**Product:** CNC plasma cutting table for steel sheet, 40 a year

**Who needs it**
- Fabricators who cut full sheets to profile and now wait for bought-in blanks.

**Work**
- Sheets of 1524 x 3048 mm, reached all over in one setting.
- Mild steel: pierce 25 mm, sever 32 mm.
- Bed load 1,200 kg. Sheets come by crane, so the whole sheet area must be open from above.
- Loading height 900 mm at most.

**Motion**
- Rapid travel at least 45 m/min, with 2 m/s² on the long axis.
- Position error within 0.3 mm over a sheet.
- The torch tip reaches from the bed's surface to 200 mm above it, and finds the surface of thin sheet by itself.
- At least 150 mm clear between bed and moving structure with the torch raised.

**Fume**
- The works' extraction gives 4,000 m³/h through a 305 mm duct.
- If air carries the fume off: at least 0.7 m/s through the open bed where the torch is cutting.

**Safety**
- Tipped parts will hit the torch. It must survive, the machine must stop, and the torch must go back by hand.
- Emergency stops at the operator's place, at the loading end and on each side of the moving structure. They stop motion and arc.

**Site**
- Sparks, dross and conductive dust all day.
- Table supply 460 V three-phase, fused at 16 A; a separate 40 A feed for the cutting system. Compressed air at 6 bar.
- Floor space 6.2 x 4.2 m with operator's station and cutting system.
- Mass in use, without sheet, 4,500 kg at most.
- The table is moved by forklift: forks 200 x 60 mm, 800 mm between centres.

The designer's answer:

**Air decides the trough**

I start with the fume, because it shapes everything under the sheet. A water bed would catch it, but filled from the floor to the slats it holds about 3.2 x 1.6 x 0.45 m, or 2.3 t of water. That breaks the mass limit, and the works already has extraction. So the bed is a dry downdraft.

The open bed is about 3.2 x 1.63 m. Spread over all of it, 4,000 m³/h moves at 0.21 m/s. Three zones give 0.64 m/s, still short. Four zones, each 797 mm long inside, give 1.11 m³/s / 1.30 m² = 0.85 m/s. Three bulkheads and a deck wall make the zones. A duct runs down the middle through all of them to a plenum and the 305 mm spigot. Each zone has a 600 x 120 mm vent with a flap, worked by a 25 mm air cylinder that pushes 295 N at 6 bar.

The duct lies in the flame, so it is 5 mm steel with a 32 degree roof that sheds dross over eaves into two loose trays per zone. With its ridge just under the slat frames, the slats' tops come to 765 mm and the rim to 795 mm.

**The bed**

The source I choose severs 38 mm, so I size the bed for a full sheet of that: 1,390 kg. There are 32 slats of 5 x 100 mm, 100 mm apart. I want them curved, so that a straight cut across the table doesn't follow one slat. Rolling them would add a process to a part that wears out. Instead they are cut flat and sprung by hand into offset comb slots. A 48 mm bow over 1,560 mm is a radius of 6.36 m, so the strip sees 210,000 x 2.5 / 6,360 = 83 MPa and springs back.

The combs are 10 mm plate with 30 mm left under each slot. Each bank of slats spans two zones, and its combs also bear on the bulkhead between them. An inner comb takes about a third of its bank's load. Over a 797 mm span that is 1,136 N x 797 / 8 on 1,500 mm³, or 75 MPa. Slats, combs and contact bosses stay bare, because the cutting current returns through them.

**Straight ways on a welded base**

A bolted frame would need its rails shimmed along 3.8 m and again after each move. I weld the trough from S235 plate with a solid 60 x 160 mm bar along each side, relieve it, then mill rail and rack seats in one setting. The 20 mm side plates are the girders under those bars. Three channels underneath carry six levelling screws, and two pockets, 246 x 75 mm inside and 792 mm apart, take the forks.

**Moving 320 kg at 847 mm/s**

A 32 mm ball screw of 20 mm lead would have to turn at 2,540 rpm; at 3.5 m long it whips below 650, even with both ends clamped. Rack and pinion has no such limit. Driving one side would let the gantry skew, so each end has its own servo and its own home sensor, which squares the beam.

I estimate gantry and torch station at 320 kg. On an 18 mm pinion radius, each of two motors would see 320 x 0.018² / 2 = 0.052 kg m², about 180 times its rotor. A 24:80 toothed belt divides that by 11, to 16, where such servos take about 20. Rapid travel then needs 1,500 rpm of the motor's 3,000. Each 750 W servo pushes with 2.39 x 3.33 x 0.94 / 0.018 = 416 N. The cross axis uses the same reducer, so one housing, one shaft and one motor plate serve three places.

The beam is a 150 x 200 x 8 mm tube. With the 64 kg torch station in the middle of a 1,973 mm span it sags 0.016 mm. It is dowelled at the far end only; the near end finds its own rail through play in the bolt holes.

If the carriage runs into its stop at rapid with the drive still pushing, I estimate 5 kN on the buffer. A 20 mm bar of S355 would see about 310 MPa, too near yield, so the stop bars are 25 mm square: 310 x (20/25)³ = 159 MPa, and about 200 MPa at the front screw's hole. That screw sits 83 mm behind the buffer's axis. With two M8 screws 45 mm apart it would take 14.2 kN, or 388 MPa in shear, where class 8.8 yields at about 370. Two M10 screws 90 mm apart bring it down to 5 x 173 / 90 = 9.6 kN, or 166 MPa.

**A torch that may be hit**

The lifter has a 16 x 5 ball screw and a 200 W servo with a brake. The torch rides on a float with 6 mm of lift. The tip can be driven 8 mm below the slats' tops, and the float's sensor trips at 3.5 mm, so even the thinnest sheet is felt.

A shear pin would protect the torch but needs a spare and a tool. I hang the torch on a plate with three vees, drawn onto three balls by four magnets. I estimate that it lets go at about 60 N at the tip in the weakest direction. A sensor among the balls halts the controller, a tether catches the plate, and a hand puts it back.

**What forty a year allows**

- Plate and sheet are profile-cut and folded, with no tools to pay back. Edges that a hand meets are brushed.
- The end supports combine a drive pocket, ribs and bosses. They are grey iron on foam patterns, relieved before milling.
- The reducer housings, 120 a year, are sand-cast A356 with 1.5 degrees of draft. Both bearing seats come from one bore.
- Carriage, drive deck and lifter plates are milled from 6061 to keep the moving mass down.
- Rails, blocks, servos, belts, carriers, switchgear and the 130 A plasma system are bought. A transformer feeds the 230 V drives.

**Order of assembly**

The base is welded, relieved, milled, painted and levelled. The ducts are lowered over saddles on the walls, and rails and racks go against their shoulders. Blocks, supports, reducers and beam follow; the beam is squared and dowelled. Then come carriage, cross-axis stops, lifter and torch, carriers, console, hood and covers. Slat frames, trays and slats go in last, and the source is connected.

**Check against the brief**

- Sheet area: met. Travel is 3,048 x 1,524 mm plus 242 mm for parking. There is no spare across the table, so sheets must be laid true.
- Thickness: met by the source's rating, 32 mm pierced and 38 mm severed, but only once the gas console has its 8 bar.
- Bed load: met at 1,390 kg if the combs touch the bulkheads. A gap left by welding would let them sag, so the fit needs a feeler gauge.
- Crane loading: met with the carriage parked at its home end. The torch clamp then stands 200 mm beyond the sheet, and the arm for the torch's hoses stays outside its width.
- Loading height: met, 795 mm over the rim.
- Rapid travel: met, 50.8 m/min. Acceleration: met; 832 N rated against 640 N for the mass leaves 190 N for friction and the drives' own inertia, and the peak is 1,996 N.
- Position error: to be tested. Each pinion is cut with 0.1 mm of backlash, and how much of it a close mesh takes up has to be measured.
- Torch height: met, from 8 mm below the slats' tops to 242 mm above; the float feels thin sheet before the lower end. Clearance: met, 225 mm under the carriage.
- Air speed: 0.85 m/s by calculation, to be tested. I expect the closed zones' duct joints to leak about 4% of one open vent.
- Torch collision: to be tested; friction in the vees raises the release force.
- Emergency stops: met, at the console, the loading end and both gantry ends. Any of them ends the arc and brakes the axes at once, and 0.3 s later cuts the drives' torque and the source. The gantry's buttons travel with it, so they can be 3 m from a person beside the bed. Guarding against the moving gantry is missed: both its ends need pressure-sensitive bumpers, front and back, in the stop circuit, deeper than the stopping distance, still to be measured. The rear ones must stand out past the cross axis's cable tray and the far end's cables, and the stop buttons they would cover must move to the outer faces of the drive covers.
- Supply: met, 3.2 A for the table and 31 A for the source. Air: met at 6 bar for the dampers, missed for cutting; the gas console is made for 8 bar, so the cutting gases need a supply of their own. Does the buyer have bottled gas, or do we add an air booster?
- Dust: to be tested on the rails, missed in the console. The rails have cover strips and wiped blocks and the console a sealed door, but its fan draws in workshop air through a filter that will clog. A closed heat exchanger, sized for the console's heat, must replace the fan and the outlet filter.
- Floor space: met, about 5.6 x 3.8 m with hoses.
- Mass: met, 4,080 kg with the cutting system. Forks: met, with 46 mm to spare in width and 15 mm in height.

Two compromises remain. The bed is open, so people nearby need eye protection. Each table must come with welding curtains on stands of their own; set along the edge of the floor space and parted for the crane, they shield passers-by. Slats must be pulled before a tray can be hoisted out.

The model that follows doesn't have the curtains, the bumpers, the stop buttons' new places, the console's heat exchanger or a supply for the cutting gases; they hold up its release.

design.py (build123d, millimetres) builds the pieces and their assembly, and ends with product, the parts list, where each made piece names the folder of its shop programs. Its other words: bodies: what moves as one, the first standing still; joins: how the copies of a body hold; joints: a tree, each at 0 in the pose drawn; loops: pins that close a linkage; couples: gears, screws, belts and cables; cables: drawn only; order: each copy with the way it comes from, and how far; show: about six seconds of the product at work; beside: lies by the product; carries: the load of its use; yearly: how many are made in a year; spec: the ratings, loads, sizes and flows of such a product; drives: what moves each axis; tools: tool points with their payload; harnesses: wires and cables with their ends, holds and runs, cut to length. Part 1 of 8:

FILE: design.py
"""CNC plasma cutting table, 5 x 10 ft, with a zoned downdraft bed, a servo gantry and a 130 A source."""

import math
from collections import namedtuple
from itertools import pairwise

from build123d import *


X, Y, Z = Vector(1, 0, 0), Vector(0, 1, 0), Vector(0, 0, 1)
SIDES = (-1, 1)  # near, far
CUT = Mode.SUBTRACT


def frame(origin, z, x=None):
    """A place whose z axis points along z."""
    return Location(Plane(origin, x_dir=x or (Y if abs(z.X) > 0.9 else X), z_dir=z))


def spots(way, xs, ys, zs):
    """A grid of places on a face that looks along way."""
    xs, ys, zs = ([v] if isinstance(v, (int, float)) else v for v in (xs, ys, zs))
    return [frame((x, y, z), way) for x in xs for y in ys for z in zs]


def row(count, pitch, middle=0):
    return [middle + (k - (count - 1) / 2) * pitch for k in range(count)]


def within(frames, places):
    return [f * p for f in frames for p in places]


def raised(places, height):
    return within(places, [Pos(0, 0, height)])


def opposite(places, thickness):
    """The same places, on the other face of a wall."""
    return within(places, [Pos(0, 0, -thickness) * Rot(180, 0, 0)])


def back_to_back(xs):
    """Two guide blocks on a rail, their grease nipples outward."""
    return [Pos(x, 0) * Rot(0, 0, turn) for x, turn in zip(xs, (0, 180))]


def tan(degrees):
    return math.tan(math.radians(degrees))


def polar(radius, degrees):
    return radius * math.cos(math.radians(degrees)), radius * math.sin(math.radians(degrees))


# ---------------------------------------------------------------- Standard parts
PITCH = {3: 0.5, 4: 0.7, 5: 0.8, 6: 1, 8: 1.25, 10: 1.5, 12: 1.75, 16: 2, 24: 3}
CLEAR = {3: 3.4, 4: 4.5, 5: 5.5, 6: 6.6, 8: 9, 10: 11, 12: 13.5, 16: 17.5, 24: 26}
CAP_HEAD = {3: 5.5, 4: 7, 5: 8.5, 6: 10, 8: 13, 10: 16, 12: 18, 16: 24}
CAP_KEY = {3: 2.5, 4: 3, 5: 4, 6: 5, 8: 6, 10: 8, 12: 10, 16: 14}
BUTTON_HEAD = {4: (7.6, 2.2, 2.5), 5: (9.5, 2.75, 3), 6: (10.5, 3.3, 4), 10: (17.5, 5.5, 6)}  # across, high, key
FLATS = {4: 7, 5: 8, 6: 10, 8: 13, 10: 16, 12: 18, 24: 36}
NUT_H = {4: 3.2, 5: 4.7, 6: 5.2, 10: 8.4, 24: 21.5}
WASHER = {6: (12, 6.4, 1.6), 8: (16, 8.4, 1.6), 10: (20, 10.5, 2)}  # outside, bore, thick
WASHER_T, WIDE_WASHER = WASHER[8][2], (24, 8.4, 2)
CLINCH = {4: (5.4, 7.9, 2), 6: (8.7, 11, 4)}  # self-clinching nuts: shank, body, high
CLINCH_SHANK_L = 0.9
TOOTHED = {6: (11, 6.4, 0.7)}  # toothed washers DIN 6798: outside, bore, thick
TOOTHED_T, RING_T = {d: t for d, (_, _, t) in TOOTHED.items()}, {6: 1, 10: 2}  # a ring terminal lies on its washer
BEARINGS = {6004: (20, 27, 42, 12), 6001: (12, 17.1, 28, 8)}  # bore, inner ring, outside, width
RAIL_W, RAIL_H, RAIL_PITCH, RAIL_GRIP = 23, 22, 60, 13  # profile rail 25
STRIP_W, STRIP_T = 15, 0.3
BLOCK_L, BLOCK_W, SQUARE_H, FLANGE_H = 84, 48, 40, 36
SQUARE_HOLES = spots(Z, row(2, 35), row(2, 35), SQUARE_H)  # square block 25
SQUARE_THREAD, SQUARE_GRIP = 8, 18  # its threads are blind: an M6 x 25 enters by 7
FLANGE_HOLES = spots(Z, row(2, 45), row(2, 57), FLANGE_H)  # flange block 25
MINI_L, MINI_W, MINI_H, MINI_TOP, MINI_GRIP = 110, 15, 10, 16, 5.5  # mini rail 15
MINI_RAIL_HOLES = spots(Z, row(3, 40), 0, 0)
MINI_HOLES = spots(Z, row(2, 25), row(2, 25), MINI_TOP)
Servo = namedtuple("Servo", "width length spigot circle screw flange shaft reach key key_top torque")
RACK_MOTOR = Servo(80, 151, 70, 90, 6, 8, 19, 35, 6, 12, 2.39)  # servo 80, 750 W, rotor 2.9 kg cm2
LIFT_MOTOR = Servo(60, 122, 50, 70, 5, 7, 14, 30, 5, 9, 0.64)  # servo 60, 200 W, with brake
SERVO_HOLES = {motor: [Pos(*polar(motor.circle / 2, a)) for a in (45, 135, 225, 315)] for motor in (RACK_MOTOR, LIFT_MOTOR)}
SERVO_SOCKET, SOCKET_H = {motor: frame((0, motor.width / 2, motor.length - 19), Y) for motor in SERVO_HOLES}, 8
BELT_PITCH, BELT_BACK, GROOVE_DEPTH, PULLEY_LESS = 5, 1.7, 2.1, 1.14  # 5M
HINGE_L, HINGE_D, HINGE_OFF, HINGE_PIN = 64, 12, 8, 6
BUTTON_HOLE, LATCH_HOLE = 22.5, 16.3  # for a 22 device, and for M16
SENSOR_TAIL = {12: 20, 8: 33}  # from the lock nut's seat to the plug
G_QUARTER, G_PITCH, PORT_DEPTH = 13.16, 1.337, 13  # G1/4 port
BORE_GRIP, SHAFT_GRIP, LEAD_IN = 0.02, 0.01, 0.8  # interference of press fits, and the chamfer of a seat
EDGE_BREAK = 0.3  # brushed onto cut edges that a hand meets

# ---------------------------------------------------------------- Base
BASE_L, BASE_W, RIM_Z, BOTTOM_Z, LEAN = 3860, 1750, 795, 205, 10
PLATE, SIDE_T, FLOOR_T = 12, 20, 8  # the sides are the girders under the rail bars; the floor bears only ducts and trays
OPENING_R, CORNER_R = 30, 12  # of the walls' openings, and of bolted plates
BAR_W, BAR_H, SHOULDER, RIM_W, RIM_H = 60, 160, 2, 40, 60
END_X, FLOOR_Z, BAND_Z = BASE_L / 2, BOTTOM_Z + FLOOR_T, RIM_Z - BAR_H
SEAT_Y, INNER_Y = BASE_W / 2 - SHOULDER, BASE_W / 2 - BAR_W
SIDE_H = 433
SIDE_TOP_Y = SEAT_Y - polar(SIDE_T, LEAN)[0]
FLOOR_Y = SIDE_TOP_Y - polar(SIDE_H, LEAN)[1]
ZONES, ZONE_PITCH = 4, 809
FRONT_X = RIM_W - PLATE - END_X  # the front plate is flush with the inside of the rim
WALL_X = [FRONT_X + PLATE / 2 + k * ZONE_PITCH for k in range(ZONES + 1)]
ZONE_AT = [Pos((a + b) / 2, 0, FLOOR_Z) for a, b in pairwise(WALL_X)]
DECK_L, DECK_Z = END_X - RIM_W - WALL_X[-1] + PLATE / 2, 783
EXHAUST_D, EXHAUST_L, EXHAUST_T, EXHAUST_Z = 305, 100, 2, 200  # over the floor plate
FOOT_T, FOOT_R, FOOT_H, FOOT_NOSE, END_FOOT_W, MID_FOOT_W = 10, 12, 117, 38, 200, 175
CHANNEL_L, CHANNEL_TOP_L, FOOT_Y, END_FOOT_OUT = 1760, 1600, 845, 20  # the corner screws stand toward the table's ends
FOOT_WEBS_AT = spots(Z, 0, row(2, 1540), FOOT_T)  # under the side plates
LEVEL_D, LEVEL_L, LEVEL_HEAD, BOSS_D, BOSS_H, BOSS_CHAMFER = 24, 130, 15, 50, 14, 2
PAD_D, PAD_RIM, PAD_H, PAD_CROWN_D, PAD_RECESS_D, PAD_SEAT = 105, 8, 22, 54, 43, 17
FOOT_Z = BOTTOM_Z - FOOT_H
END_CHANNELS, MID_CHANNEL = [frame((s * (END_X - END_FOOT_W / 2), 0, FOOT_Z), Z, X * s) for s in SIDES], Pos(0, 0, FOOT_Z)
END_FEET, MID_FEET = (spots(Z, x, row(2, 2 * FOOT_Y), 0) for x in (END_FOOT_OUT, 0))
FEET = raised(within(END_CHANNELS, END_FEET) + within([MID_CHANNEL], MID_FEET), -FOOT_Z)
POCKET_W, POCKET_H, POCKET_L, POCKET_PITCH = 266, 85, 1590, 792
WORK_STUD = frame((END_X, 640, 330), X)
BASE_EARTH, FRONT_TIES = frame((FRONT_X, 480, 255), -X), spots(-X, FRONT_X, (580, 720, 220), 255)
STATION_AT, STATION_W, STATION_H, STATION_FLANGE = frame((FRONT_X, 0, 685), -X), 72, 60, (116, 4)  # an emergency stop at the loading end
STATION_HOLES, STATION_SOCKET = spots(Z, row(2, 96), 0, 0), frame((0, STATION_W / 2, 20), Y)
FLOOR_TIES = [*spots(-Z, (800, 1450), 760, BOTTOM_Z), frame((1560, 400, BOTTOM_Z), -Z, Y)]
CHANNEL_TIE = END_CHANNELS[1] * frame((0, 230, 0), -Z)
VALVE_AT, REGULATOR_AT = frame((END_X, 330, 560), X), frame((END_X, 550, 560), X)
VALVE_HOLES, REGULATOR_HOLES = spots(Z, row(2, 110), 0, 0), spots(Z, row(2, 66), 0, 0)
VALVE_PORTS, VALVE_INLET, REGULATOR_OUTLET = spots(-Y, row(ZONES, 22), -44, (10, 34)), frame((62, 0, 10), X), frame((-22, 0, 42), -X)
VALVE_SOCKET, REGULATOR_INLET = frame((-62, 0, 10), -X), frame((22, 0, 42), X)
HOSE_PORT, GROMMET_D = frame((END_X, 330, 330), X), 40
HATCH_AT, HATCH_W, HATCH_H, HATCH_T, HATCH_LAP = frame((END_X, -470, 420), X), 400, 320, 3, 40  # the plenum's clean-out
HATCH_HOLES = spots(Z, row(3, (HATCH_W - HATCH_LAP) / 2), row(2, HATCH_H - HATCH_LAP), 0)
HATCH_OPENING, GASKET_T, HATCH_SEAL_T = (HATCH_W - 2 * HATCH_LAP, HATCH_H - 2 * HATCH_LAP), 3, 2.5  # the gasket, free and squeezed

# ---------------------------------------------------------------- Bed
SLATS, SLAT_PITCH, SLAT_L, SLAT_H, SLAT_T, SLAT_BOW, SLAT_Z = 16, 100, 1560, 100, 5, 48, 765
SLAT_R = (SLAT_L**2 / 4 + SLAT_BOW**2) / (2 * SLAT_BOW)  # elastic: 83 MPa in the strip, 63 N on each comb
BANK_L, BANK_PITCH, SLAT_SHIFT = 1595, 1605, -30
BANK_AT = [Pos(x, 0, BAND_Z) for x in row(2, BANK_PITCH, WALL_X[2])]
SLAT_X = row(SLATS, SLAT_PITCH, SLAT_SHIFT)
COMB_T, COMB_H, COMB_SLOT, COMB_MOUTH, INNER_COMB_Y, OUTER_COMB_Y = 10, 85, 6.5, 4, 215, 760
FRAME_END_T, FRAME_END_H, FRAME_END_L = 8, 90, 1560
HOOK_D, HOOK_HOLES = 25, spots(X, FRAME_END_T / 2, row(2, 1100), 55)  # to lift a slat frame out
CONTACT_D, CONTACT_Y, CONTACT_Z = 40, row(2, 800), 45  # bare bosses, screwed to the walls, lead the cutting current into the base
CONTACT_PAD_D, CONTACT_PAD_T = 50, 6  # welded to the walls and left bare, for the bosses and the work cable
CONTACT_L = 2 * ZONE_PITCH - (PLATE + BANK_PITCH + BANK_L) / 2 - CONTACT_PAD_T
CONTACTS = [at for k, s in ((0, 1), (ZONES, -1)) for at in spots(X * s, WALL_X[k] + s * PLATE / 2, CONTACT_Y, BAND_Z + CONTACT_Z)]
LEDGE, LEDGE_T, LEDGE_L, LEDGE_Y = 50, 5, 500, 525  # on both sides of the duct
LEDGE_WALLS = [(0, 1), (2, -1), (2, 1), (4, -1)]
LEDGES = [frame((WALL_X[k] + s * PLATE / 2, y * LEDGE_Y, BAND_Z), Z, X * s) for k, s in LEDGE_WALLS for y in SIDES]

# ---------------------------------------------------------------- Fume zones, from the middle of a zone's floor
DUCT_W, DUCT_EAVE, DUCT_RIDGE, DUCT_FOOT, DUCT_T = 340, 300, 404, 42, 5  # duct and trays lie in the arc's flame and its molten dross
DUCT_GAP, DUCT_HOLE_D = 8, 14  # each end clears the walls' fillet welds
SADDLE_L, SADDLE_T, SADDLE_PLAY = 40, 3, 0.5  # and laps over a steel saddle
DUCT_L = ZONE_PITCH - PLATE - 2 * DUCT_GAP
SADDLES = within(ZONE_AT, [Rot(0, 0, turn) * Pos((PLATE - ZONE_PITCH) / 2, 0) for turn in (0, 180)])
ROOF_SLOPE = math.degrees(math.atan2(DUCT_RIDGE - DUCT_EAVE, (DUCT_W - DUCT_T) / 2))
EAVE_LAP, EAVE_REACH = 30, 62
EAVES = within(ZONE_AT, [Rot(0, 0, turn) * Pos(0, (DUCT_W - DUCT_T) / 2, DUCT_EAVE) * Rot(-ROOF_SLOPE, 0, 0) * Pos(0, 0, DUCT_T / 2) for turn in (180, 0)])
DUCT_HOLES = spots(Z, row(2, 700), row(2, DUCT_W + 48), 0)
PASSAGE_W, PASSAGE_H = 310, 290
HOSE_TIES, TIE_MOUNT_H = within(ZONE_AT, [Pos(280, 120)]), 9
VENT_L, VENT_H, VENT_Z, VENT_R = 600, 120, 182, 15
FLAP_L, FLAP_H, FLAP_T, FLAP_LIP, FLAP_SWING = 640, 155, 3, 28, 45
FLAP_Y, FLAP_Z = -DUCT_W / 2 - HINGE_OFF, 270
FLAP_AT = Pos(0, FLAP_Y, FLAP_Z)
FLAP_HINGES = [FLAP_AT * frame((x, 0, 0), -X, Z) for x in row(2, 480)]
LUG_Y, LUG_Z, LUG_T, LUG_R, LUG_RISE, FORK_PIN_D = 55, -116, 8, 10, 45, 10  # the rod's pin, from the hinge line
CLEVIS_H, CLEVIS_T, STROKE = 30, 4, 100  # ISO 6432 cylinder 25
CLEVIS_AT = frame((0, DUCT_W / 2 - DUCT_T, FLAP_Z + LUG_Z), -Y)
CLEVIS_HOLES = spots(Z, row(2, 44), 0, 0)
CYLINDER_AT = CLEVIS_AT * Pos(0, 0, CLEVIS_H)
CYLINDER_L = CYLINDER_AT.position.Y - FLAP_Y - LUG_Y
CYLINDER_PORTS = spots(X, 30, 0, (21, 67 + STROKE))
DROSS_L, DROSS_W, DROSS_H, DROSS_T, DROSS_Y = 680, 520, 100, 5, 488  # a tray lifts straight out, past the eave and between the combs
HAND_HOLE, HAND_HOLE_Z, DROSS_HOOK_Y = (110, 30), 65, row(2, 400)

# ---------------------------------------------------------------- Racks and reducers; a reducer's z runs from its seat to the motor
MODULE, PRESSURE_ANGLE, BACKLASH, PINION_TEETH = 2, 20, 0.1, 18
RACK_W, RACK_H, RACK_GRIP, X_RACK_TEETH, Y_RACK_TEETH, TEETH_PER_SCREW = 20, 25, 13, 576, 288, 24
TOOTH_PITCH, PINION_R = math.pi * MODULE, MODULE * PINION_TEETH / 2
X_RACK_HOLES, Y_RACK_HOLES = (spots(Z, row(teeth // TEETH_PER_SCREW, TEETH_PER_SCREW * TOOTH_PITCH), 9, 0) for teeth in (X_RACK_TEETH, Y_RACK_TEETH))
MESH = RACK_H - MODULE + PINION_R  # the rack's back to the pinion's axis
REACH, PINION_W, SHAFT_D, COLLAR_D, COLLAR_R = 60, 22, 20, 26, 1.5
BEARING_D, BEARING_W, BEARING_Z = 42, 12, (-20, 48)  # 6004
CIRCLIP_D, CIRCLIP_T, CIRCLIP_GROOVE = 44.5, 1.75, 1.85  # DIN 472 for a bore of 42
CIRCLIPS = [frame((0, 0, BEARING_Z[0] + BEARING_W + CIRCLIP_T), -Z), Pos(0, 0, BEARING_Z[1] - CIRCLIP_T)]
UNDERCUT_W, UNDERCUT_D, UNDERCUT_R, TOOTH_CHAMFER, END_WASHER_D, END_WASHER_T = 2, 18.8, 0.5, 1, 28, 3
NOSE_D, HOUSING_T, HOUSING_W, HOUSING_DRAFT = 56, 12, 126, 1.5
HOUSING_MARGINS, HOUSING_R, BARREL_D, MOTOR_POST, CAST_FILLET = (12, 33), 10, 60, (54, 20, 6), 4
BIG_TEETH, SMALL_TEETH, BELT_W, BELT_CENTRES = 80, 24, 15, 110.9  # belt 500-5M-15
PULLEY_Z, PULLEY_W, POST_Z, MOTOR_PLATE_T, MOTOR_PLATE, BELT_TAKE_UP = 71, 20, 91, 8, (84, 112), 5  # the belt runs on the middle of the motor shaft
PULLEY_SCREW_L = 4
HUB_SCREW = frame((RACK_MOTOR.key_top + PULLEY_SCREW_L, 0, PULLEY_W / 2), X)
HUB_Z = BEARING_Z[1] + BEARING_W
SHAFT_Z = (2 - REACH, PULLEY_Z + PULLEY_W - 1)
KEY_W, KEY_L, KEY_DEPTH, KEY_Z = 6, 22, 3.5, 75  # DIN 6885 on a keyed shaft 20
HOUSING_HOLES, HOUSING_HOLE_D = spots(Z, row(2, 120), row(2, 104), 0), 10  # with play to set the mesh; a key passes beside the belt
POST_HOLES = spots(Z, row(2, 34, BELT_CENTRES), row(2, 96), POST_Z)
MOTOR_AT = Pos(BELT_CENTRES, 0, POST_Z + MOTOR_PLATE_T)

# ---------------------------------------------------------------- X axis; a support's y runs outward from its blocks
X_RANGE, RAPID = (-3290, 0), 847  # 3048 of cutting and the way to the parking deck; 50.8 m/min
TARGET_LEAD = 8  # a target's edge trips its sensor 1.5 past the end of the travel, ahead of the buffer
X_RAIL_L, RAIL_Z, RACK_START, RACK_TOP, RACK_LAND = 3820, 763, -1750, 731, 10
GANTRY_X, SUPPORT_Y = 1695, SEAT_Y + SQUARE_H
X_RAILS = [frame((0, s * SEAT_Y, RAIL_Z), Y * s) for s in SIDES]
X_RACKS = [frame((RACK_START + X_RACK_TEETH * TOOTH_PITCH / 2, s * SEAT_Y, RACK_TOP), Y * s, X * s) for s in SIDES]
BLOCK_X = row(2, 280)
X_BLOCKS = within(X_RAILS, back_to_back([GANTRY_X + x for x in BLOCK_X]))
STOP_X, STOP_Z, STOP_D, STOP_L, STOP_SCREW = 1900, 666, 25, 22, 16
FRONT_STOP_X = 2 * GANTRY_X + X_RANGE[0] - STOP_X  # the buffers have spent their stroke with the torch 7 short of the rim
X_STOPS = [p for s in SIDES for p in spots(Y * s, (FRONT_STOP_X, STOP_X), s * SEAT_Y, STOP_Z)]
PLUG_SCREWS = [frame((-STOP_X, s * SEAT_Y, STOP_Z), Y * s) for s in SIDES]  # they shut the M10 threads for lashing eyes
SUPPORT_L, SUPPORT_D, SUPPORT_TOP, SUPPORT_BROW, SUPPORT_CHIN, SUPPORT_SOLE, SUPPORT_CHAMFER = 420, 147, 222, 32, -73, -151, 45
SUPPORT_WEB, SUPPORT_WALL, SUPPORT_ROOF, SUPPORT_RIBS, SUPPORT_SHELF = 20, 10, 22, (45, 125), 112
NOSE_RECESS, NOSE_RECESS_AT, NOSE_RECESS_DEPTH = (62, 42), (72, -8), 4
SUPPORT_PAD, BLOCK_PAD_L, BLOCK_PAD_W, BLOCK_PAD_Z, BLOCK_SHOULDER = 3, 70, 64, 2, 4
X_BUFFER_D, X_BUFFER_L, X_BUFFER_STUD, X_BUFFER_Y = 30, 40, 12, -18  # a pair stops the gantry from rapid in 17 mm, at 7 kN each
STOP_LUG_X, STOP_LUG_T, STOP_LUG_H, STOP_LUG_L, STOP_LUG_RIB = 146, 14, 36, 28, (50, 25)  # carries a buffer; its rib passes over the home sensor, and its cast tip stays behind the sensor's face
X_BUFFER_SEATS = [frame((s * STOP_LUG_X, X_BUFFER_Y, STOP_Z - RAIL_Z), X * s) for s in SIDES]
EYE_BOLT = Pos(SUPPORT_RIBS[0], SUPPORT_D / 2, SUPPORT_TOP)  # M12
TOOLING_HOLES, TOOLING_D = spots(-Y, row(2, 130), SUPPORT_PAD, 15) + spots(-Y, row(2, 360), SUPPORT_PAD, -75), 7  # they hold the casting on its fixture
SUPPORT_AT = [Pos(GANTRY_X, s * SUPPORT_Y, RAIL_Z) for s in SIDES]
X_BUFFERS = within([SUPPORT_AT[0] * Rot(0, 0, 180)], X_BUFFER_SEATS[::-1]) + within(SUPPORT_AT[1:], X_BUFFER_SEATS)
SLOPE_RUN = SUPPORT_TOP - SUPPORT_BROW  # front and cover both slope at 45 degrees
PINION_X, PINION_Z = -40, RACK_TOP - MESH - RAIL_Z
X_REDUCERS = [at * frame((PINION_X, s * SUPPORT_WEB, PINION_Z), Y * s) for s, at in zip(SIDES, SUPPORT_AT)]
MESH_SCREWS = [at * frame((PINION_X, s * (SUPPORT_WEB + HOUSING_T / 2), PINION_Z - HOUSING_W / 2), -Z) for s, at in zip(SIDES, SUPPORT_AT)]  # they lift the pinions into mesh
HOME_X, HOME_Z, SENSOR_REACH = 124, -113, 50
X_SENSORS = [at * frame((HOME_X, s * SUPPORT_WEB, HOME_Z), Y * s) for s, at in zip(SIDES, SUPPORT_AT)]
X_TARGETS = raised(X_SENSORS, -REACH)  # a screw head
X_LIMIT = Pos(X_RANGE[0] - TARGET_LEAD, 0) * X_TARGETS[1]  # trips the far sensor at the other end of the travel
COVER_D, COVER_T, COVER_TUCK, COVER_SEAM, STANDOFF_D = SUPPORT_D + SLOPE_RUN, 2, 25, 1.5, 14
STANDOFF_Z, STANDOFF_L = (13, -49), COVER_D - COVER_T - SUPPORT_WEB
STANDOFFS = [at * p for s, at in zip(SIDES, SUPPORT_AT) for p in spots(Y * s, BLOCK_X, s * SUPPORT_WEB, STANDOFF_Z)]
GANTRY_STOPS = [at * frame((SUPPORT_L / 2, s * 240, -18), X, Z) for s, at in zip(SIDES, SUPPORT_AT)]  # a stop button in the back of each drive cover
SUPPORT_BOSSES = {  # by diameter, on the floor of the far drive pocket
    20: raised(within(spots(Y, BLOCK_X, -SQUARE_H, 0), SQUARE_HOLES), SUPPORT_WEB) + spots(Y, BLOCK_X, SUPPORT_WEB, STANDOFF_Z),
    28: within([SUPPORT_AT[1].inverse()], within(X_REDUCERS[1:], HOUSING_HOLES) + X_SENSORS[1:]),
}

# ---------------------------------------------------------------- Beam, from the middle of its tube
BEAM_W, BEAM_H, BEAM_L, BEAM_R, CAP_T = 150, 200, 2340, 12, 5
BEAM_WALL, BEAM_FOOT_T = 8, 15
BEAM_X, BEAM_Z = 1743, RAIL_Z + SUPPORT_TOP + BEAM_FOOT_T + BEAM_H / 2
BEAM = Pos(BEAM_X, 0, BEAM_Z)
SEAT_BOLT_Y, FRONT_BOLT_X, REAR_BOLT_X, SEAT_HOLE_D = row(2, 80, SUPPORT_D / 2), 10, 150, 11.5  # on a support
DOWEL_X, DOWEL_D, DOWEL_DEPTH, WIREWAY_X, WIREWAY_D = 185, 8, 15, 85, 32
BEAM_EYE_BOLTS = spots(Z, 0, row(2, 1200), BEAM_H / 2)  # M12
BEAM_HATCHES, BEAM_HATCH, BEAM_LID, BEAM_LID_T = [frame((BEAM_W / 2, s * (BEAM_L / 2 - 57), 0), X, Z) for s in SIDES], (140, 80), (170, 100), 3  # hand holes in the beam's back
BEAM_LID_HOLES = spots(Z, row(2, 148), row(2, 78), 0)
BEAM_WAYS = {"servo": (Pos(-7, 0), 11.5), "field": (Pos(8, 0), 10)}  # of the split grommets that grip the near drive's cables at both ends of the beam
GROMMET_GRIP = 0.1  # by so much they are larger than their holes
CABLE_ENTRY, BEAM_ENTRY = frame((SUPPORT_L / 2, 105, -5), X), BEAM_HATCHES[1] * Pos(0, 0, BEAM_LID_T)  # at the far end
BEAM_EXIT = BEAM.inverse() * SUPPORT_AT[0] * Pos(WIREWAY_X, -SEAT_BOLT_Y[1], SUPPORT_TOP + BEAM_FOOT_T + BEAM_WALL) * Rot(0, 0, 180)  # in the floor, over the near support's wireway
WIREWAY_MOUTH, WIREWAY_LIP = frame((WIREWAY_X, -SEAT_BOLT_Y[1], SUPPORT_BROW - 2), -Z), SUPPORT_WALL + 2  # in the roof of its drive pocket
SUPPORT_EARTH = frame((SUPPORT_L / 2, 40, -40), X)
FRONT_BOLTS = [at * frame((FRONT_BOLT_X, s * y, SUPPORT_TOP - SUPPORT_ROOF), -Z) for s, at in zip(SIDES, SUPPORT_AT) for y in SEAT_BOLT_Y]
REAR_BOLTS = [at * Pos(REAR_BOLT_X, s * y, SUPPORT_TOP + BEAM_FOOT_T) for s, at in zip(SIDES, SUPPORT_AT) for y in SEAT_BOLT_Y]
DOWELS = within(SUPPORT_AT[1:], spots(Z, DOWEL_X, SEAT_BOLT_Y, SUPPORT_TOP - DOWEL_DEPTH))  # the far end is the datum; the near one takes up the span in its bolt holes
Y_RANGE, Y_RAIL_L, Y_RAIL_PITCH = (0, 1524), 2080, 148
RAIL_PAD_W, RAIL_PAD_T, RAIL_PAD_L, RACK_PAD_T, Y_RACK_X = 28, 6, Y_RAIL_L + 10, 4, -61
Y_RAILS = [frame((-BEAM_W / 2 - RAIL_PAD_T, 0, z), -X, -Y) for z in row(2, Y_RAIL_PITCH)]
Y_RACK = frame((Y_RACK_X, 0, BEAM_H / 2 + RACK_PAD_T), Z, -Y)
STOP_BAR, STOP_BAR_L, STOP_BAR_X, STOP_BAR_Y, BUFFER_D, Y_BUFFER_L = 25, 200, -143, 1050, 20, 60
STOP_BARS = [Pos(STOP_BAR_X, s * STOP_BAR_Y, BEAM_H / 2) for s in SIDES]
STOP_BAR_HOLES, STOP_BAR_GRIP, BUFFER_X, BUFFER_STUD = spots(Z, (95, 185), 0, 0), 11, 12, 12
Y_POSTS = [at * frame((BUFFER_X, -s * STOP_BAR / 2, STOP_BAR / 2), Y * -s) for s, at in zip(SIDES, STOP_BARS)]

# ---------------------------------------------------------------- Torch station, from the middle of the Y blocks' tops
HEAD_X, HEAD_Y = BEAM_X - BEAM_W / 2 - RAIL_PAD_T - FLANGE_H, -762
HEAD = Pos(HEAD_X, HEAD_Y, BEAM_Z)
CARRIAGE_W, CARRIAGE_D, CARRIAGE_Z, CARRIAGE_BACK, CHEEK = 224, 40, (-110, 390), 14, 12
GROOVE_W, GROOVE_FLOOR, BLOCK_GRIP = 52, 7, 5.5
Y_OVERRUN = 4  # to a buffer, which stops the head from rapid in 22 more, with the torch 3 short of the rail bar
Y_POST_L = STOP_BAR_Y - STOP_BAR / 2 + HEAD_Y - CARRIAGE_W / 2 - Y_OVERRUN - Y_BUFFER_L
Y_BUFFERS = raised(Y_POSTS, Y_POST_L)
Y_BLOCKS = within(spots(-X, FLANGE_H, 0, row(2, Y_RAIL_PITCH)), back_to_back(row(2, 124)))
DRIVE_DECK_L, DRIVE_DECK_T, DRIVE_DECK_Z = 262, 20, BEAM_H / 2 + RACK_PAD_T + REACH
DRIVE_DECK_MID = DRIVE_DECK_Z - DRIVE_DECK_T / 2
DRIVE_DECK_HOLES = spots(-X, 0, (-85, -39, 39, 85), DRIVE_DECK_MID)
Y_REDUCER = Pos(BEAM_X + Y_RACK_X + MESH - HEAD_X, 0, DRIVE_DECK_Z)
Y_SENSOR, Y_SENSOR_SET = Pos(135, -85, DRIVE_DECK_Z), -RACK_PAD_T  # screwed in to 2 over its targets
Y_TARGET = BEAM.inverse() * HEAD * Y_SENSOR * Pos(0, -TARGET_LEAD, -REACH - RACK_PAD_T)
Y_LIMIT = Pos(0, Y_RANGE[1] + 2 * TARGET_LEAD) * Y_TARGET
DECK_TIES, DECK_EARTHS = spots(Z, (205, 70), 98, DRIVE_DECK_Z), spots(X, DRIVE_DECK_L, (30, 2), DRIVE_DECK_MID)
Y_GUARD_X, Y_GUARD_Y, Y_GUARD_Z, Y_GUARD_T, Y_GUARD_FOOT = (3, 255), 72, (8, 114), 1.5, 20  # one half of the reducer's guard
Y_GUARD_NOTCH, NOTCH_R = (92, 90), 6  # round the motor
Y_GUARD_HOLES = [at for s in SIDES for at in spots(Z, (42, 235), s * (Y_GUARD_Y + 12), DRIVE_DECK_Z)]
Y_GUARD_TIES = {"guard side": frame((135, Y_GUARD_Y, DRIVE_DECK_Z + 70), Y, Z), "guard top": frame((135, 20, DRIVE_DECK_Z + Y_GUARD_Z[1]), Z, Y)}
REDUCERS = X_REDUCERS + [HEAD * Y_REDUCER]
Z_RANGE, LIFT_SPEED, Z_RAIL_L = (-240, 10), 127, 490
Z_RAILS = [frame((-CARRIAGE_BACK, y, sum(CARRIAGE_Z) / 2), -X, Z) for y in row(2, 124)]
Z_SHOULDER_Y = Z_RAILS[1].position.Y + RAIL_W / 2
Z_BLOCKS = within(Z_RAILS, back_to_back((45, 185)))
Z_SENSOR, Z_SENSOR_REACH = frame((-28, CARRIAGE_W / 2, 330), Y), 24
SLIDE_W, SLIDE_T, SLIDE_Z = 330, 15, (57, 395)
SLIDE_BACK = -CARRIAGE_BACK - FLANGE_H
SLIDE_FRONT = SLIDE_BACK - SLIDE_T
TOOL_HOLES = spots(-X, SLIDE_FRONT, row(2, 250), (100, 270, 350))  # for a second tool
LIFTER_TIES = [frame((-10, CARRIAGE_W / 2, 370), Y, Z), frame(TOOL_HOLES[-1].position, -X, Z)]
SCREW_X, SCREW_D, SCREW_LEAD, SCREW_END = -29, 16, 5, 65  # ball screw 16 x 5
NUT_Z, NUT_HOUSING_W, NUT_HOUSING_H, NUT_D, NUT_FLANGE = 350, 48, 60, 28, 10  # ball nut 16
NUT_AT, NUT_HOUSING_BACK, NUT_SEAT_L = Pos(SCREW_X, 0, NUT_Z), 20, 34
NUT_HOLES = [Pos(*polar(19, a)) for a in (45, 90, 135, 225, 270, 315)]
NUT_HOUSING_HOLES = spots(-X, SLIDE_BACK, row(2, 34), row(2, 22, NUT_Z - 41))
GREASE_HOLE, GREASE_HOLE_D = frame((SLIDE_FRONT, 0, NUT_Z + NUT_FLANGE / 2), -X), 18  # for the grease gun
Z_BUFFER, Z_BUFFER_L = frame((-GROOVE_FLOOR, 0, 38), -X), 20
Z_RING_D, Z_RING_L = 28, 19  # the upper buffer
TOP_PLATE_X, TOP_PLATE_W, TOP_PLATE_T, LIFT_MOTOR_SEAT = (-48, 90), 220, 20, 6
TOP_Z = CARRIAGE_Z[1] + TOP_PLATE_T
TOP_PLATE_HOLES = spots(Z, -CARRIAGE_BACK / 2, (-90, -42, 42, 90), CARRIAGE_Z[1])
THRUST_D, THRUST_W, THRUST_BORE, THRUST_CAP_T = 28, 8, 12, 3  # two 6001
THRUST_AT = Pos(SCREW_X, 0, TOP_Z)
THRUST_CAP, THRUST_HOLES = (36, 60), spots(Z, row(2, 22), row(2, 46), 0)
LIFT_TEETH, LIFT_BELT_W, LIFT_CENTRES, LIFT_PULLEY_W, LOCKNUT_H = 20, 9, 75, 16, 8  # belt 250-5M-9
LIFT_MOTOR_AT = frame((SCREW_X + LIFT_CENTRES, 0, TOP_Z - LIFT_MOTOR_SEAT), -Z)
GUARD_L, GUARD_W, GUARD_H, GUARD_T, GUARD_R, GUARD_EAR, GUARD_EAR_W = 132, 70, 29, 2, 7, 4, 14
GUARD_AT, GUARD_HOLES = Pos(15, 0, TOP_Z), spots(Z, 0, row(2, 84), 0)
HOOD_X, HOOD_T, HOOD_HEM, HOOD_CORNER, APRON_Z = (11, 260), 2, 128, 12, 472
HOOD_EAVES, HOOD_RIDGE = (522, 574), (75, 595)  # near and far heights; y and z
HOOD_RETURN, HOOD_RETURN_Z, SKIRT_Z = 40, (TOP_Z + 4, APRON_Z - HOOD_T), 218
HOOD_HOLES = [p for s in SIDES for p in spots(Y * s, (30, 245), s * CARRIAGE_W / 2, DRIVE_DECK_MID)]
HOOD_Y = CARRIAGE_W / 2 + HOOD_T
FRONT_WAY_W, FRONT_WAY_H, REAR_WAY_W, REAR_WAY_H = 10, 77, 32, 90  # for the cables
IGNITION_D, IGNITION_L, IGNITION_H, SHELF_T, SHELF_L = 160, 305, 275, 4, 320
BRACKET_AT = Pos(149, -HOOD_Y, 328)  # the shelf's top, at the hood
BRACKET_H, BRACKET_LIP, BRACKET_HEEL, BRACKET_ARCH = BRACKET_AT.position.Z - HOOD_HEM, 24, 68, 330
IGNITION_AT = BRACKET_AT * Pos(0, IGNITION_L / 2 - SHELF_L, 0)
IGNITION_HOLES = spots(-Z, row(2, 100), row(2, 220), 0)
IGNITION_EARTH, HOOD_TIE = frame((IGNITION_D / 2, 125, 45), X), frame((HOOD_X[1], -68, 280), X, Vector(0, -1, 0.8))
BRACKET_LOW = spots(-Y, row(2, 100, BRACKET_AT.position.X), -CARRIAGE_W / 2, DRIVE_DECK_MID)
BRACKET_HIGH = spots(-Y, row(2, 100, BRACKET_AT.position.X), -CARRIAGE_W / 2, 295)
LOUVRES, LOUVRE_PITCH, LOUVRE_L, LOUVRE_Z = 15, 10, 60, 126
FLOAT_W, FLOAT_H, FLOAT_T, FLOAT_Z, FLOAT_GAP, FLOAT_LIFT = 170, 200, 22, 160, 1.5, 6
FLOAT_FRONT = SLIDE_FRONT - FLOAT_GAP - FLOAT_T
FLOAT_AT = frame((FLOAT_FRONT, 0, FLOAT_Z), -X, -Y)  # its front face: y up, z toward the torch
MINI_BLOCKS = [frame((SLIDE_FRONT, y, FLOAT_Z), -X, Z) for y in row(2, 90)]
FLOAT_POCKET_W, POCKET_R = 34, 7
MINI_RAILS = within(MINI_BLOCKS, [Pos(FLOAT_LIFT / 2, 0)])
MAGNETS, MAGNET_D, MAGNET_H, MAGNET_SEAT = spots(Z, row(2, 136), row(2, 156), 0), 25, 8, 7.3  # they stay 0.3 off the plate
BALLS, BALL_D, BALL_SEAT = [Pos(*polar(82, a)) for a in (90, 210, 330)], 10, 6  # the weight wedges a lower ball with 55 N against 165 of preload
BREAKAWAY_T, BREAKAWAY_GAP, VEE_SLOT, VEE_DEPTH = 12, 1, (8, 4), 5
VEE_FLANK = BALL_D / 2 * (1 + math.sqrt(2)) - BALL_SEAT - BREAKAWAY_GAP - VEE_SLOT[1] / 2
BREAKAWAY_AT = FLOAT_AT * Pos(0, 0, BREAKAWAY_GAP)
TETHER_UP = 45
FLOAT_TETHER, PLATE_TETHER = frame((FLOAT_W / 2, TETHER_UP, -13), X), frame((FLOAT_W / 2, TETHER_UP, BREAKAWAY_T / 2), X)
CRASH_SENSOR, CRASH_GAP, CRASH_TAIL = Pos(0, 25, BREAKAWAY_T), 1.2, 10  # among the balls: any one out of its vee lifts it by 0.7 or more, and it drops out at 0.4
SENSOR_BRACKET_AT = Pos(SLIDE_FRONT, 62, FLOAT_Z + FLOAT_H / 2 + 20)
SENSOR_BRACKET_L, SENSOR_BRACKET_W, SENSOR_BRACKET_H, SENSOR_BRACKET_T, SENSOR_BRACKET_HOLES = 28, 44, 30, 3, spots(-X, 0, row(2, 30), 22)
FLOAT_SENSOR, FLOAT_SENSOR_SET = Pos(-14.5, 0, SENSOR_BRACKET_T), -4.5  # it trips at 3.5 of lift and is still 0.5 clear at the float's stop
TARGET_D, TARGET_T = 12, 3  # steel discs let into the float body for the two sensors
TARGETS = [FLOAT_AT.inverse() * Pos(*list((SENSOR_BRACKET_AT * FLOAT_SENSOR).position)[:2], FLOAT_Z + FLOAT_H / 2), CRASH_SENSOR * Pos(0, 0, -BREAKAWAY_T)]
PROBE_TRAVEL = 8  # the tip can go so far below the slats' tops, so that the thinnest sheet lifts the float
TORCH_X, TORCH_TIP, TORCH_D, TORCH_L = -171, SLAT_Z - PROBE_TRAVEL - Z_RANGE[0] - BEAM_Z, 50.8, 390
TORCH_AT = Pos(TORCH_X, 0, TORCH_TIP)
CLAMP_W, CLAMP_H, CLAMP_NOSE, CLAMP_SLIT = 76, 60, 42, 2
CLAMP_AT = Pos(TORCH_X, 0, 140)
CLAMP_BACK = FLOAT_FRONT - BREAKAWAY_GAP - BREAKAWAY_T - TORCH_X
CLAMP_HOLES = spots(X, CLAMP_BACK, row(2, 50), row(2, 36))
PINCH_HOLES = spots(-Y, -33, -CLAMP_W / 2, row(2, 30))
TOP_PLATE_GRIP, NUT_HOUSING_GRIP, FLOAT_GRIP, CLAMP_GRIP, PINCH_GRIP = 13, 8, 4, 5, 24  # under the heads of sunk screws
ARM_W, ARM_T, ARM_L, ARM_ANGLE = 32, 8, 620, 125
ARM_ROOT, ARM_ROOT_AT, STRAP_SLOT = (44, 56, 8), (8, -4), (28, 9)
ARM_AT = frame((SLIDE_BACK - SLIDE_T / 2, -SLIDE_W / 2, 360), -Y)
ARM_HOLES = spots(Z, 0, (-20, 12), 0)
ARM_SLOTS = [Rot(0, 0, ARM_ANGLE) * Pos(ARM_L - back, 0) for back in (200, 25)]

# ---------------------------------------------------------------- Cable carriers; x runs from the fixed pin toward the bend
X_LINK_W, Y_LINK_W, LINK_H, LINK_SIDE, LINK_LID, LINK_PIN, CHAIN_R = 120, 104, 50, 4, 2, 16, 131
LINK_TONGUE = [(-8, -0.5), (0, 0.4), (7, 1.5), (12, 3.8), (15, 6), (12, 6), (6.5, 3.3), (-8, 1.5)]
CHAIN_END_L, TONGUE_L, TONGUE_Z = 70, 24, -19
X_LANES, X_DIVIDERS, DIVIDER_L, Y_LANES = (-30, 3, 33), (-10, 16), 24, row(3, 22)  # plasma lines, signals and servo cables lie apart
X_END_HOLES, Y_END_HOLES = (spots(Z, (-58, -36), row(2, width - 12), 0) for width in (X_LINK_W, Y_LINK_W))
TRAY_T, TRAY_LIP = 3, 45
X_LINKS, X_LINK_PITCH, X_CHAIN_Y, X_FIXED_PIN, X_MOVING_PIN, TOW_PAD = 25, 91, SUPPORT_Y + 76, 60, 85, 8
X_CHAIN = frame((X_FIXED_PIN, X_CHAIN_Y, RAIL_Z + SUPPORT_SOLE - TOW_PAD - LINK_H / 2 - 2 * CHAIN_R), Z, -X)
X_CHAIN_REACH = X_FIXED_PIN - GANTRY_X - X_MOVING_PIN
TOW_PAD_X = (X_MOVING_PIN + 26, X_MOVING_PIN + CHAIN_END_L)
X_TRAY_X, X_TRAY_W, TRAY_ARM, TRAY_ARM_T, TRAY_ARM_X = (-200, 1900), 140, 50, 5, row(3, 950, -770)
X_TRAY_Z = X_CHAIN.position.Z - LINK_H / 2 - TRAY_T
TRAY_ARMS = spots(Z, TRAY_ARM_X, X_CHAIN_Y, X_TRAY_Z - TRAY_ARM / 2)
ARM_TIES = [frame((0, -138, s * TRAY_ARM / 2), Z * s) for s in (1, -1)]  # servo cables above, signals below
Y_LINKS, Y_LINK_PITCH, Y_CHAIN_X, Y_FIXED_PIN, Y_MOVING_PIN = 22, 67, 1958, -170, -865
Y_CHAIN = frame((Y_CHAIN_X, Y_FIXED_PIN, 1061), Z, -Y)
Y_CHAIN_REACH = Y_FIXED_PIN - Y_MOVING_PIN
Y_TRAY_W, Y_TRAY_L, Y_TRAY_BACK = 260, 2120, 85
Y_TRAY_AT = Pos(BEAM_W / 2, 0, Y_CHAIN.position.Z - LINK_H / 2 - TRAY_T - BEAM_Z)
Y_TRAY_HOLES = spots(X, 0, row(8, 280), 65)
FIXED_ENDS = [X_CHAIN, Y_CHAIN]
MOVING_ENDS = [c * Pos(reach, 0, 2 * CHAIN_R) for c, reach in ((X_CHAIN, X_CHAIN_REACH), (Y_CHAIN, Y_CHAIN_REACH))]
TOW_T, TOW_L, TOW_Y = 5, 185, (-80, -14)
TOW_SKIRT_X, TOW_SKIRT_Y, TOW_SKIRT_H = 15, -95, 95
TOW_AT = Pos(DRIVE_DECK_L, 0, DRIVE_DECK_MID)
TOW_HOLES = spots(X, 0, row(2, 44, sum(TOW_Y) / 2), 0)
CONDUIT_BORE, CONDUIT_D, CONDUIT_BESIDE, CLIP_H = 38, 50.5, 84, 30  # the plasma lines roll beside the Y carrier
TRAY_LEAD = 1200  # from the fixed end to the holds at the tray's far end
Y_TRAY_TIES = {f"{bundle} tray": Y_CHAIN * Pos(-TRAY_LEAD, lane, -LINK_H / 2) for bundle, lane in zip(BEAM_WAYS, Y_LANES[1:])}
CONDUIT_CLIPS = [end * Pos(-back, CONDUIT_BESIDE, -LINK_H / 2) for end, back in ((Y_CHAIN, TRAY_LEAD), (Y_CHAIN, CHAIN_END_L), (MOVING_ENDS[1], CHAIN_END_L))]

# ---------------------------------------------------------------- Console, from the middle of its underside; the door looks to -y
CONSOLE_W, CONSOLE_D, CONSOLE_H, CONSOLE_TURN = 460, 344, 1240, -37
CONSOLE_T, CONSOLE_FLOOR, CONSOLE_RIM = 2, 6, 32
CONSOLE = Pos(-2769, 1352, 670) * Rot(0, 0, CONSOLE_TURN)
POST, POST_WALL, POST_R, POST_DROP = 100, 5, 8, 265
POST_FLANGE, POST_FLANGE_T, ROOT_FLANGE, ROOT_FLANGE_OFF, ROOT_FLANGE_T, CABLE_HOLE = 200, 10, 210, -28, 15, 70
POST_FLANGE_HOLES = spots(Z, row(2, 160), row(2, 160), 0)
ENTRY_SEAL_D, ENTRY_SEAL_T, ENTRY_SLIT, ENTRY_WAYS = 100, 6, 0.5, {"servo": (Pos(-8, -13), 28), "field": (Pos(13, 14), 24)}  # shuts the floor round both bundles
GLAND_AT, GLAND_D, GLAND_THREAD, GLAND_L, MAINS_D = frame((-195, 60, 0), -Z), 20, 15, 28, 9.6
CONSOLE_ARM_L = (FRONT_X - ROOT_FLANGE_T - CONSOLE.position.X) / polar(1, CONSOLE_TURN)[0]

ROOT_AT = frame((CONSOLE * Pos(CONSOLE_ARM_L, 0, -POST_DROP)).position + X * ROOT_FLANGE_T, -X)
ARM_OUTLET, OUTLET_SIZE = frame((CONSOLE_ARM_L - 400, 0, -POST / 2), -Z), (200, 66)  # the cables drop out of the arm's underside
ROOT_HOLES = spots(Z, (-110, 45), row(2, 164), 0)
DOOR_W, DOOR_H, DOOR_D, DOOR_GAP, DOOR_SWING = 443, 1232, 20, 3.5, 176
DOOR_RETURN, DOOR_SEAL, DOOR_SEAL_INSET = 12, 5, 5.5  # foam strip under the door's return flanges
DOOR_HINGE = (CONSOLE_W / 2 - 7, -CONSOLE_D / 2 - HINGE_OFF)
DOOR_HINGES = [Pos(*DOOR_HINGE, z) for z in row(4, 340, CONSOLE_H / 2)]
DOOR_AT = frame((DOOR_HINGE[0] - HINGE_OFF - DOOR_W / 2, -CONSOLE_D / 2 - DOOR_GAP - DOOR_D, CONSOLE_H / 2), -Y)  # its face: y up
SCREEN_AT, SCREEN_W, SCREEN_H, SCREEN_CUTOUT = Pos(0, 340), 398, 400, 350
DISPLAY_W, DISPLAY_H = 300, 255
SCREEN_HOLES = spots(-Z, row(2, 374), row(2, 300), 0)
BLANK_AT, BLANK_W, BLANK_H, BLANK_T, BLANK_LAP = Pos(0, -12), 220, 172, 4, 25
BLANK_HOLES = spots(-Z, row(2, 196), row(2, 148), 0)
LATCHES, CAM_Z, CAM_T = spots(Z, -178, row(3, 556), 0), -DOOR_D - DOOR_GAP - CONSOLE_T, 3
SWITCH_AT, SWITCH_W = Pos(-117, -450), 65
SWITCH_BLOCK, STOP_BLOCK = (56, 70), (36, 48)  # width and depth of the contacts
STOP_CLAMPS = frame((STOP_BLOCK[0] / 2, 0, -30), X)
DESK_AT, DESK_W, DESK_D, DESK_ROOT, DESK_LIP = Pos(0, -175), 440, 315, 90, 30
DESK_HOLES = spots(Z, row(2, 340), (-25, -70), 0)
KEYPAD_AT, KEYPAD_W, KEYPAD_L, KEYPAD_H = DESK_AT * frame((-60, 0, 215), Y) * Rot(0, 0, -60), 100, 170, 34
KEYPAD_SOCKET = DESK_AT * Pos(-130, 45)
BUTTON_BOX_AT, BUTTON_BOX, BUTTON_BOX_D, BUTTON_BOX_RIM = frame((-CONSOLE_W / 2, -65, 600), -X), (130, 160), 80, 10  # welded over a window in the wall
STOP_BUTTON_AT, RESET_BUTTON_AT = (frame(BUTTON_BOX_AT.position + (-BUTTON_BOX_D / 2, -BUTTON_BOX[0] / 2, s * BUTTON_BOX[1] / 4), -Y) for s in (1, -1))  # they face the operator
DOOR_SWITCH_SIZE, PLUNGER_D, PLUNGER_OFF, PLUNGER_L = (58, 30, 60), 8, 50, 26  # its plunger stands off the wall and bears on the door's skin
DOOR_SWITCH_AT = frame((CONSOLE_T + PLUNGER_OFF - CONSOLE_W / 2, DOOR_AT.position.Y + CONSOLE_T + PLUNGER_L, 730), -Y)
DOOR_SWITCH_HOLES = spots(-X, -PLUNGER_OFF, 0, (-20, -45))
FAN_AT, OUTLET_AT, FAN_CUTOUT = frame((-CONSOLE_W / 2, -50, 400), -X), frame((-CONSOLE_W / 2, -10, 1100), -X), 125
FAN_HOLES, FAN_FLANGE, FILTER_DEPTH, FAN_DEPTH = spots(Z, row(2, 137), row(2, 137), 0), 6, 18, 60
FAN_BORE, FAN_HUB, FAN_MOTOR_D, FAN_BLADES, IMPELLER_Z = 115, 44, 38, 7, (-54, -28)
# The backplate's face, y up, and what it carries
PANEL_W, PANEL_H, PANEL_T, PANEL_BOSS, PANEL_BOSS_D = 390, 1140, 3, 20, 18
PANEL_AT = frame((0, CONSOLE_D / 2 - CONSOLE_T - PANEL_BOSS - PANEL_T, CONSOLE_H / 2), -Y)
PANEL_HOLES = spots(Z, row(2, 310), row(3, 520, -20), 0)
DIN_L, DIN_RAILS, DIN_HOLES = 330, [Pos(0, 440), Pos(0, -255)], spots(Z, row(2, 310), 0, 0)
POWER_LEVEL, CONTROL_LEVEL = 24, 46  # of the wires over the plate
SWITCHGEAR = {  # rail, places along it, size, poles
    "Transformer breaker": (0, (113,), (54, 86, 76), 3),
    "Power breaker": (0, (57,), (54, 86, 76), 3),
    "Control breaker": (0, (10,), (36, 86, 76), 2),
    "Contactor": (0, (-33,), (45, 78, 95), 3),
    "Safety relay": (0, (-69,), (22.5, 100, 120), 4),
    "Power supply": (0, (-113,), (60, 110, 125), 3),
    "Terminal": (1, (-130,), (40, 60, 76), 4),
    "Source relay": (1, (46.5,), (22.5, 60, 76), 4),
    "Fuse block": (1, (-37,), (48, 60, 76), 8),
    "Distribution block": (1, (11,), (48, 60, 76), 8),
    "Earth terminal": (1, (-85, 82), (48, 60, 76), 8),
    "Stop terminal": (1, (127,), (42, 60, 76), 8),
}
TRUNK_L, TRUNK_W, TRUNK_H, TRUNK_T, TRUNK_Y = 330, 40, 60, 2, (545, 335, 115, -175)
TRUNKS, TRUNK_HOLES, SLOT_X, SLOT_W = spots(Z, 0, TRUNK_Y, 0), spots(Z, row(2, 260), 0, 0), row(14, 20), 12
RISER_L, RISER_W, RISER_X = 820, 25, 178
RISER_Y = TRUNK_Y[0] + (TRUNK_W - RISER_L) / 2
RISERS, RISER_HOLES = [frame((s * RISER_X, RISER_Y, 0), Z, Y) for s in SIDES], spots(Z, row(3, 330), 0, 0)
DRIVES, DRIVE_SIZE, DRIVE_HOLES = spots(Z, row(4, 75), -35, 0), (55, 160, 150), spots(Z, 0, row(2, 176), 0)
DRIVE_SOCKETS = {
    "motor": ("pluggable 5.08 8", frame((0, -DRIVE_SIZE[1] / 2, 120), -Y, Z)),
    "power": ("pluggable 5.08 8", frame((0, DRIVE_SIZE[1] / 2, POWER_LEVEL), Y)),
    "logic": ("pluggable 3.81 8", frame((0, DRIVE_SIZE[1] / 2, CONTROL_LEVEL), Y)),
    **{f"bus {way}": ("RJ45", Pos(0, y, DRIVE_SIZE[2])) for way, y in (("in", 45), ("out", 20))},
}
CONTROLLER_AT, CONTROLLER_SIZE, CONTROLLER_HOLES = Pos(-85, 215), (140, 110, 60), spots(Z, row(2, 110), row(2, 126), 0)
CONTROLLER_SOCKETS = {
    "supply": ("pluggable 3.81 2", frame((-45, CONTROLLER_SIZE[1] / 2, CONTROL_LEVEL), Y)),
    **{name: (plug, Pos(-28, y, CONTROLLER_SIZE[2])) for name, plug, y in (("network", "RJ45", 35), ("keypad", "pluggable 3.81 4", 5), ("bus out", "RJ45", -35))},
    "ribbon": ("IDC 20", frame((45, 33.5, CONTROLLER_SIZE[2]), Z, -Y)),
    "process": ("D-sub 9", Pos(35, -30, CONTROLLER_SIZE[2])),
}
TRANSFORMER_AT, TRANSFORMER_SIZE, TRANSFORMER_HOLES = Pos(0, -448), (240, 204, 125), spots(Z, row(2, 200), row(2, 220), 0)
TRANSFORMER_SOCKETS = {name: ("ferrule", frame((TRANSFORMER_SIZE[0] / 2, y, POWER_LEVEL), X)) for name, y in (("primary", -30), ("secondary", 50))}
COMPUTER_SOCKETS = {name: (plug, frame((x, 2 - SCREEN_CUTOUT / 2, -30), -Y)) for name, plug, x in (("supply", "pluggable 3.81 2", -110), ("network", "RJ45", -70))}
MOUTHS = {"pluggable 5.08 8": (42, 16), "pluggable 3.81 8": (33, 12), "pluggable 3.81 4": (17, 12), "pluggable 3.81 2": (10, 12), "RJ45": (14, 14), "IDC 20": (31, 7), "ferrule": (62, 8), "D-sub 9": (32, 16)}
BOARD_W, BOARD_H, BOARD_T, BOARD_R, BOARD_LIFT = 120, 160, 1.6, 3, 10
BOARD_AT, BOARD_HOLES, BOARD_INLET = Pos(85, 225, BOARD_LIFT), spots(Z, row(2, 110), row(3, 75), 0), (24, 66)
RELIEF_AT, RELIEF_W, RELIEF_H, RELIEF_LEG, RELIEF_T = Pos(0, -320), 40, 151, 30, 3  # its tongue takes the servo cables' weight off their plugs
RELIEF_HOLES, RELIEF_TIE, TIE_NOTCH = spots(Z, row(2, 20), 19, 0), frame((0, -20, RELIEF_H), Z, -Y), 8
PANEL_SCREWS = {  # by the thickness that they clamp
    1: within(DIN_RAILS, DIN_HOLES),
    TRUNK_T: within(TRUNKS, TRUNK_HOLES) + within(RISERS, RISER_HOLES),
    3: within(DRIVES, DRIVE_HOLES) + within([CONTROLLER_AT], CONTROLLER_HOLES) + within([RELIEF_AT], RELIEF_HOLES),
}
# On the walls and inside the door, in the backplate's coordinates
WALL, DOOR_SKIN = CONSOLE_W / 2 - CONSOLE_T, PANEL_AT.position.Y - DOOR_AT.position.Y - CONSOLE_T
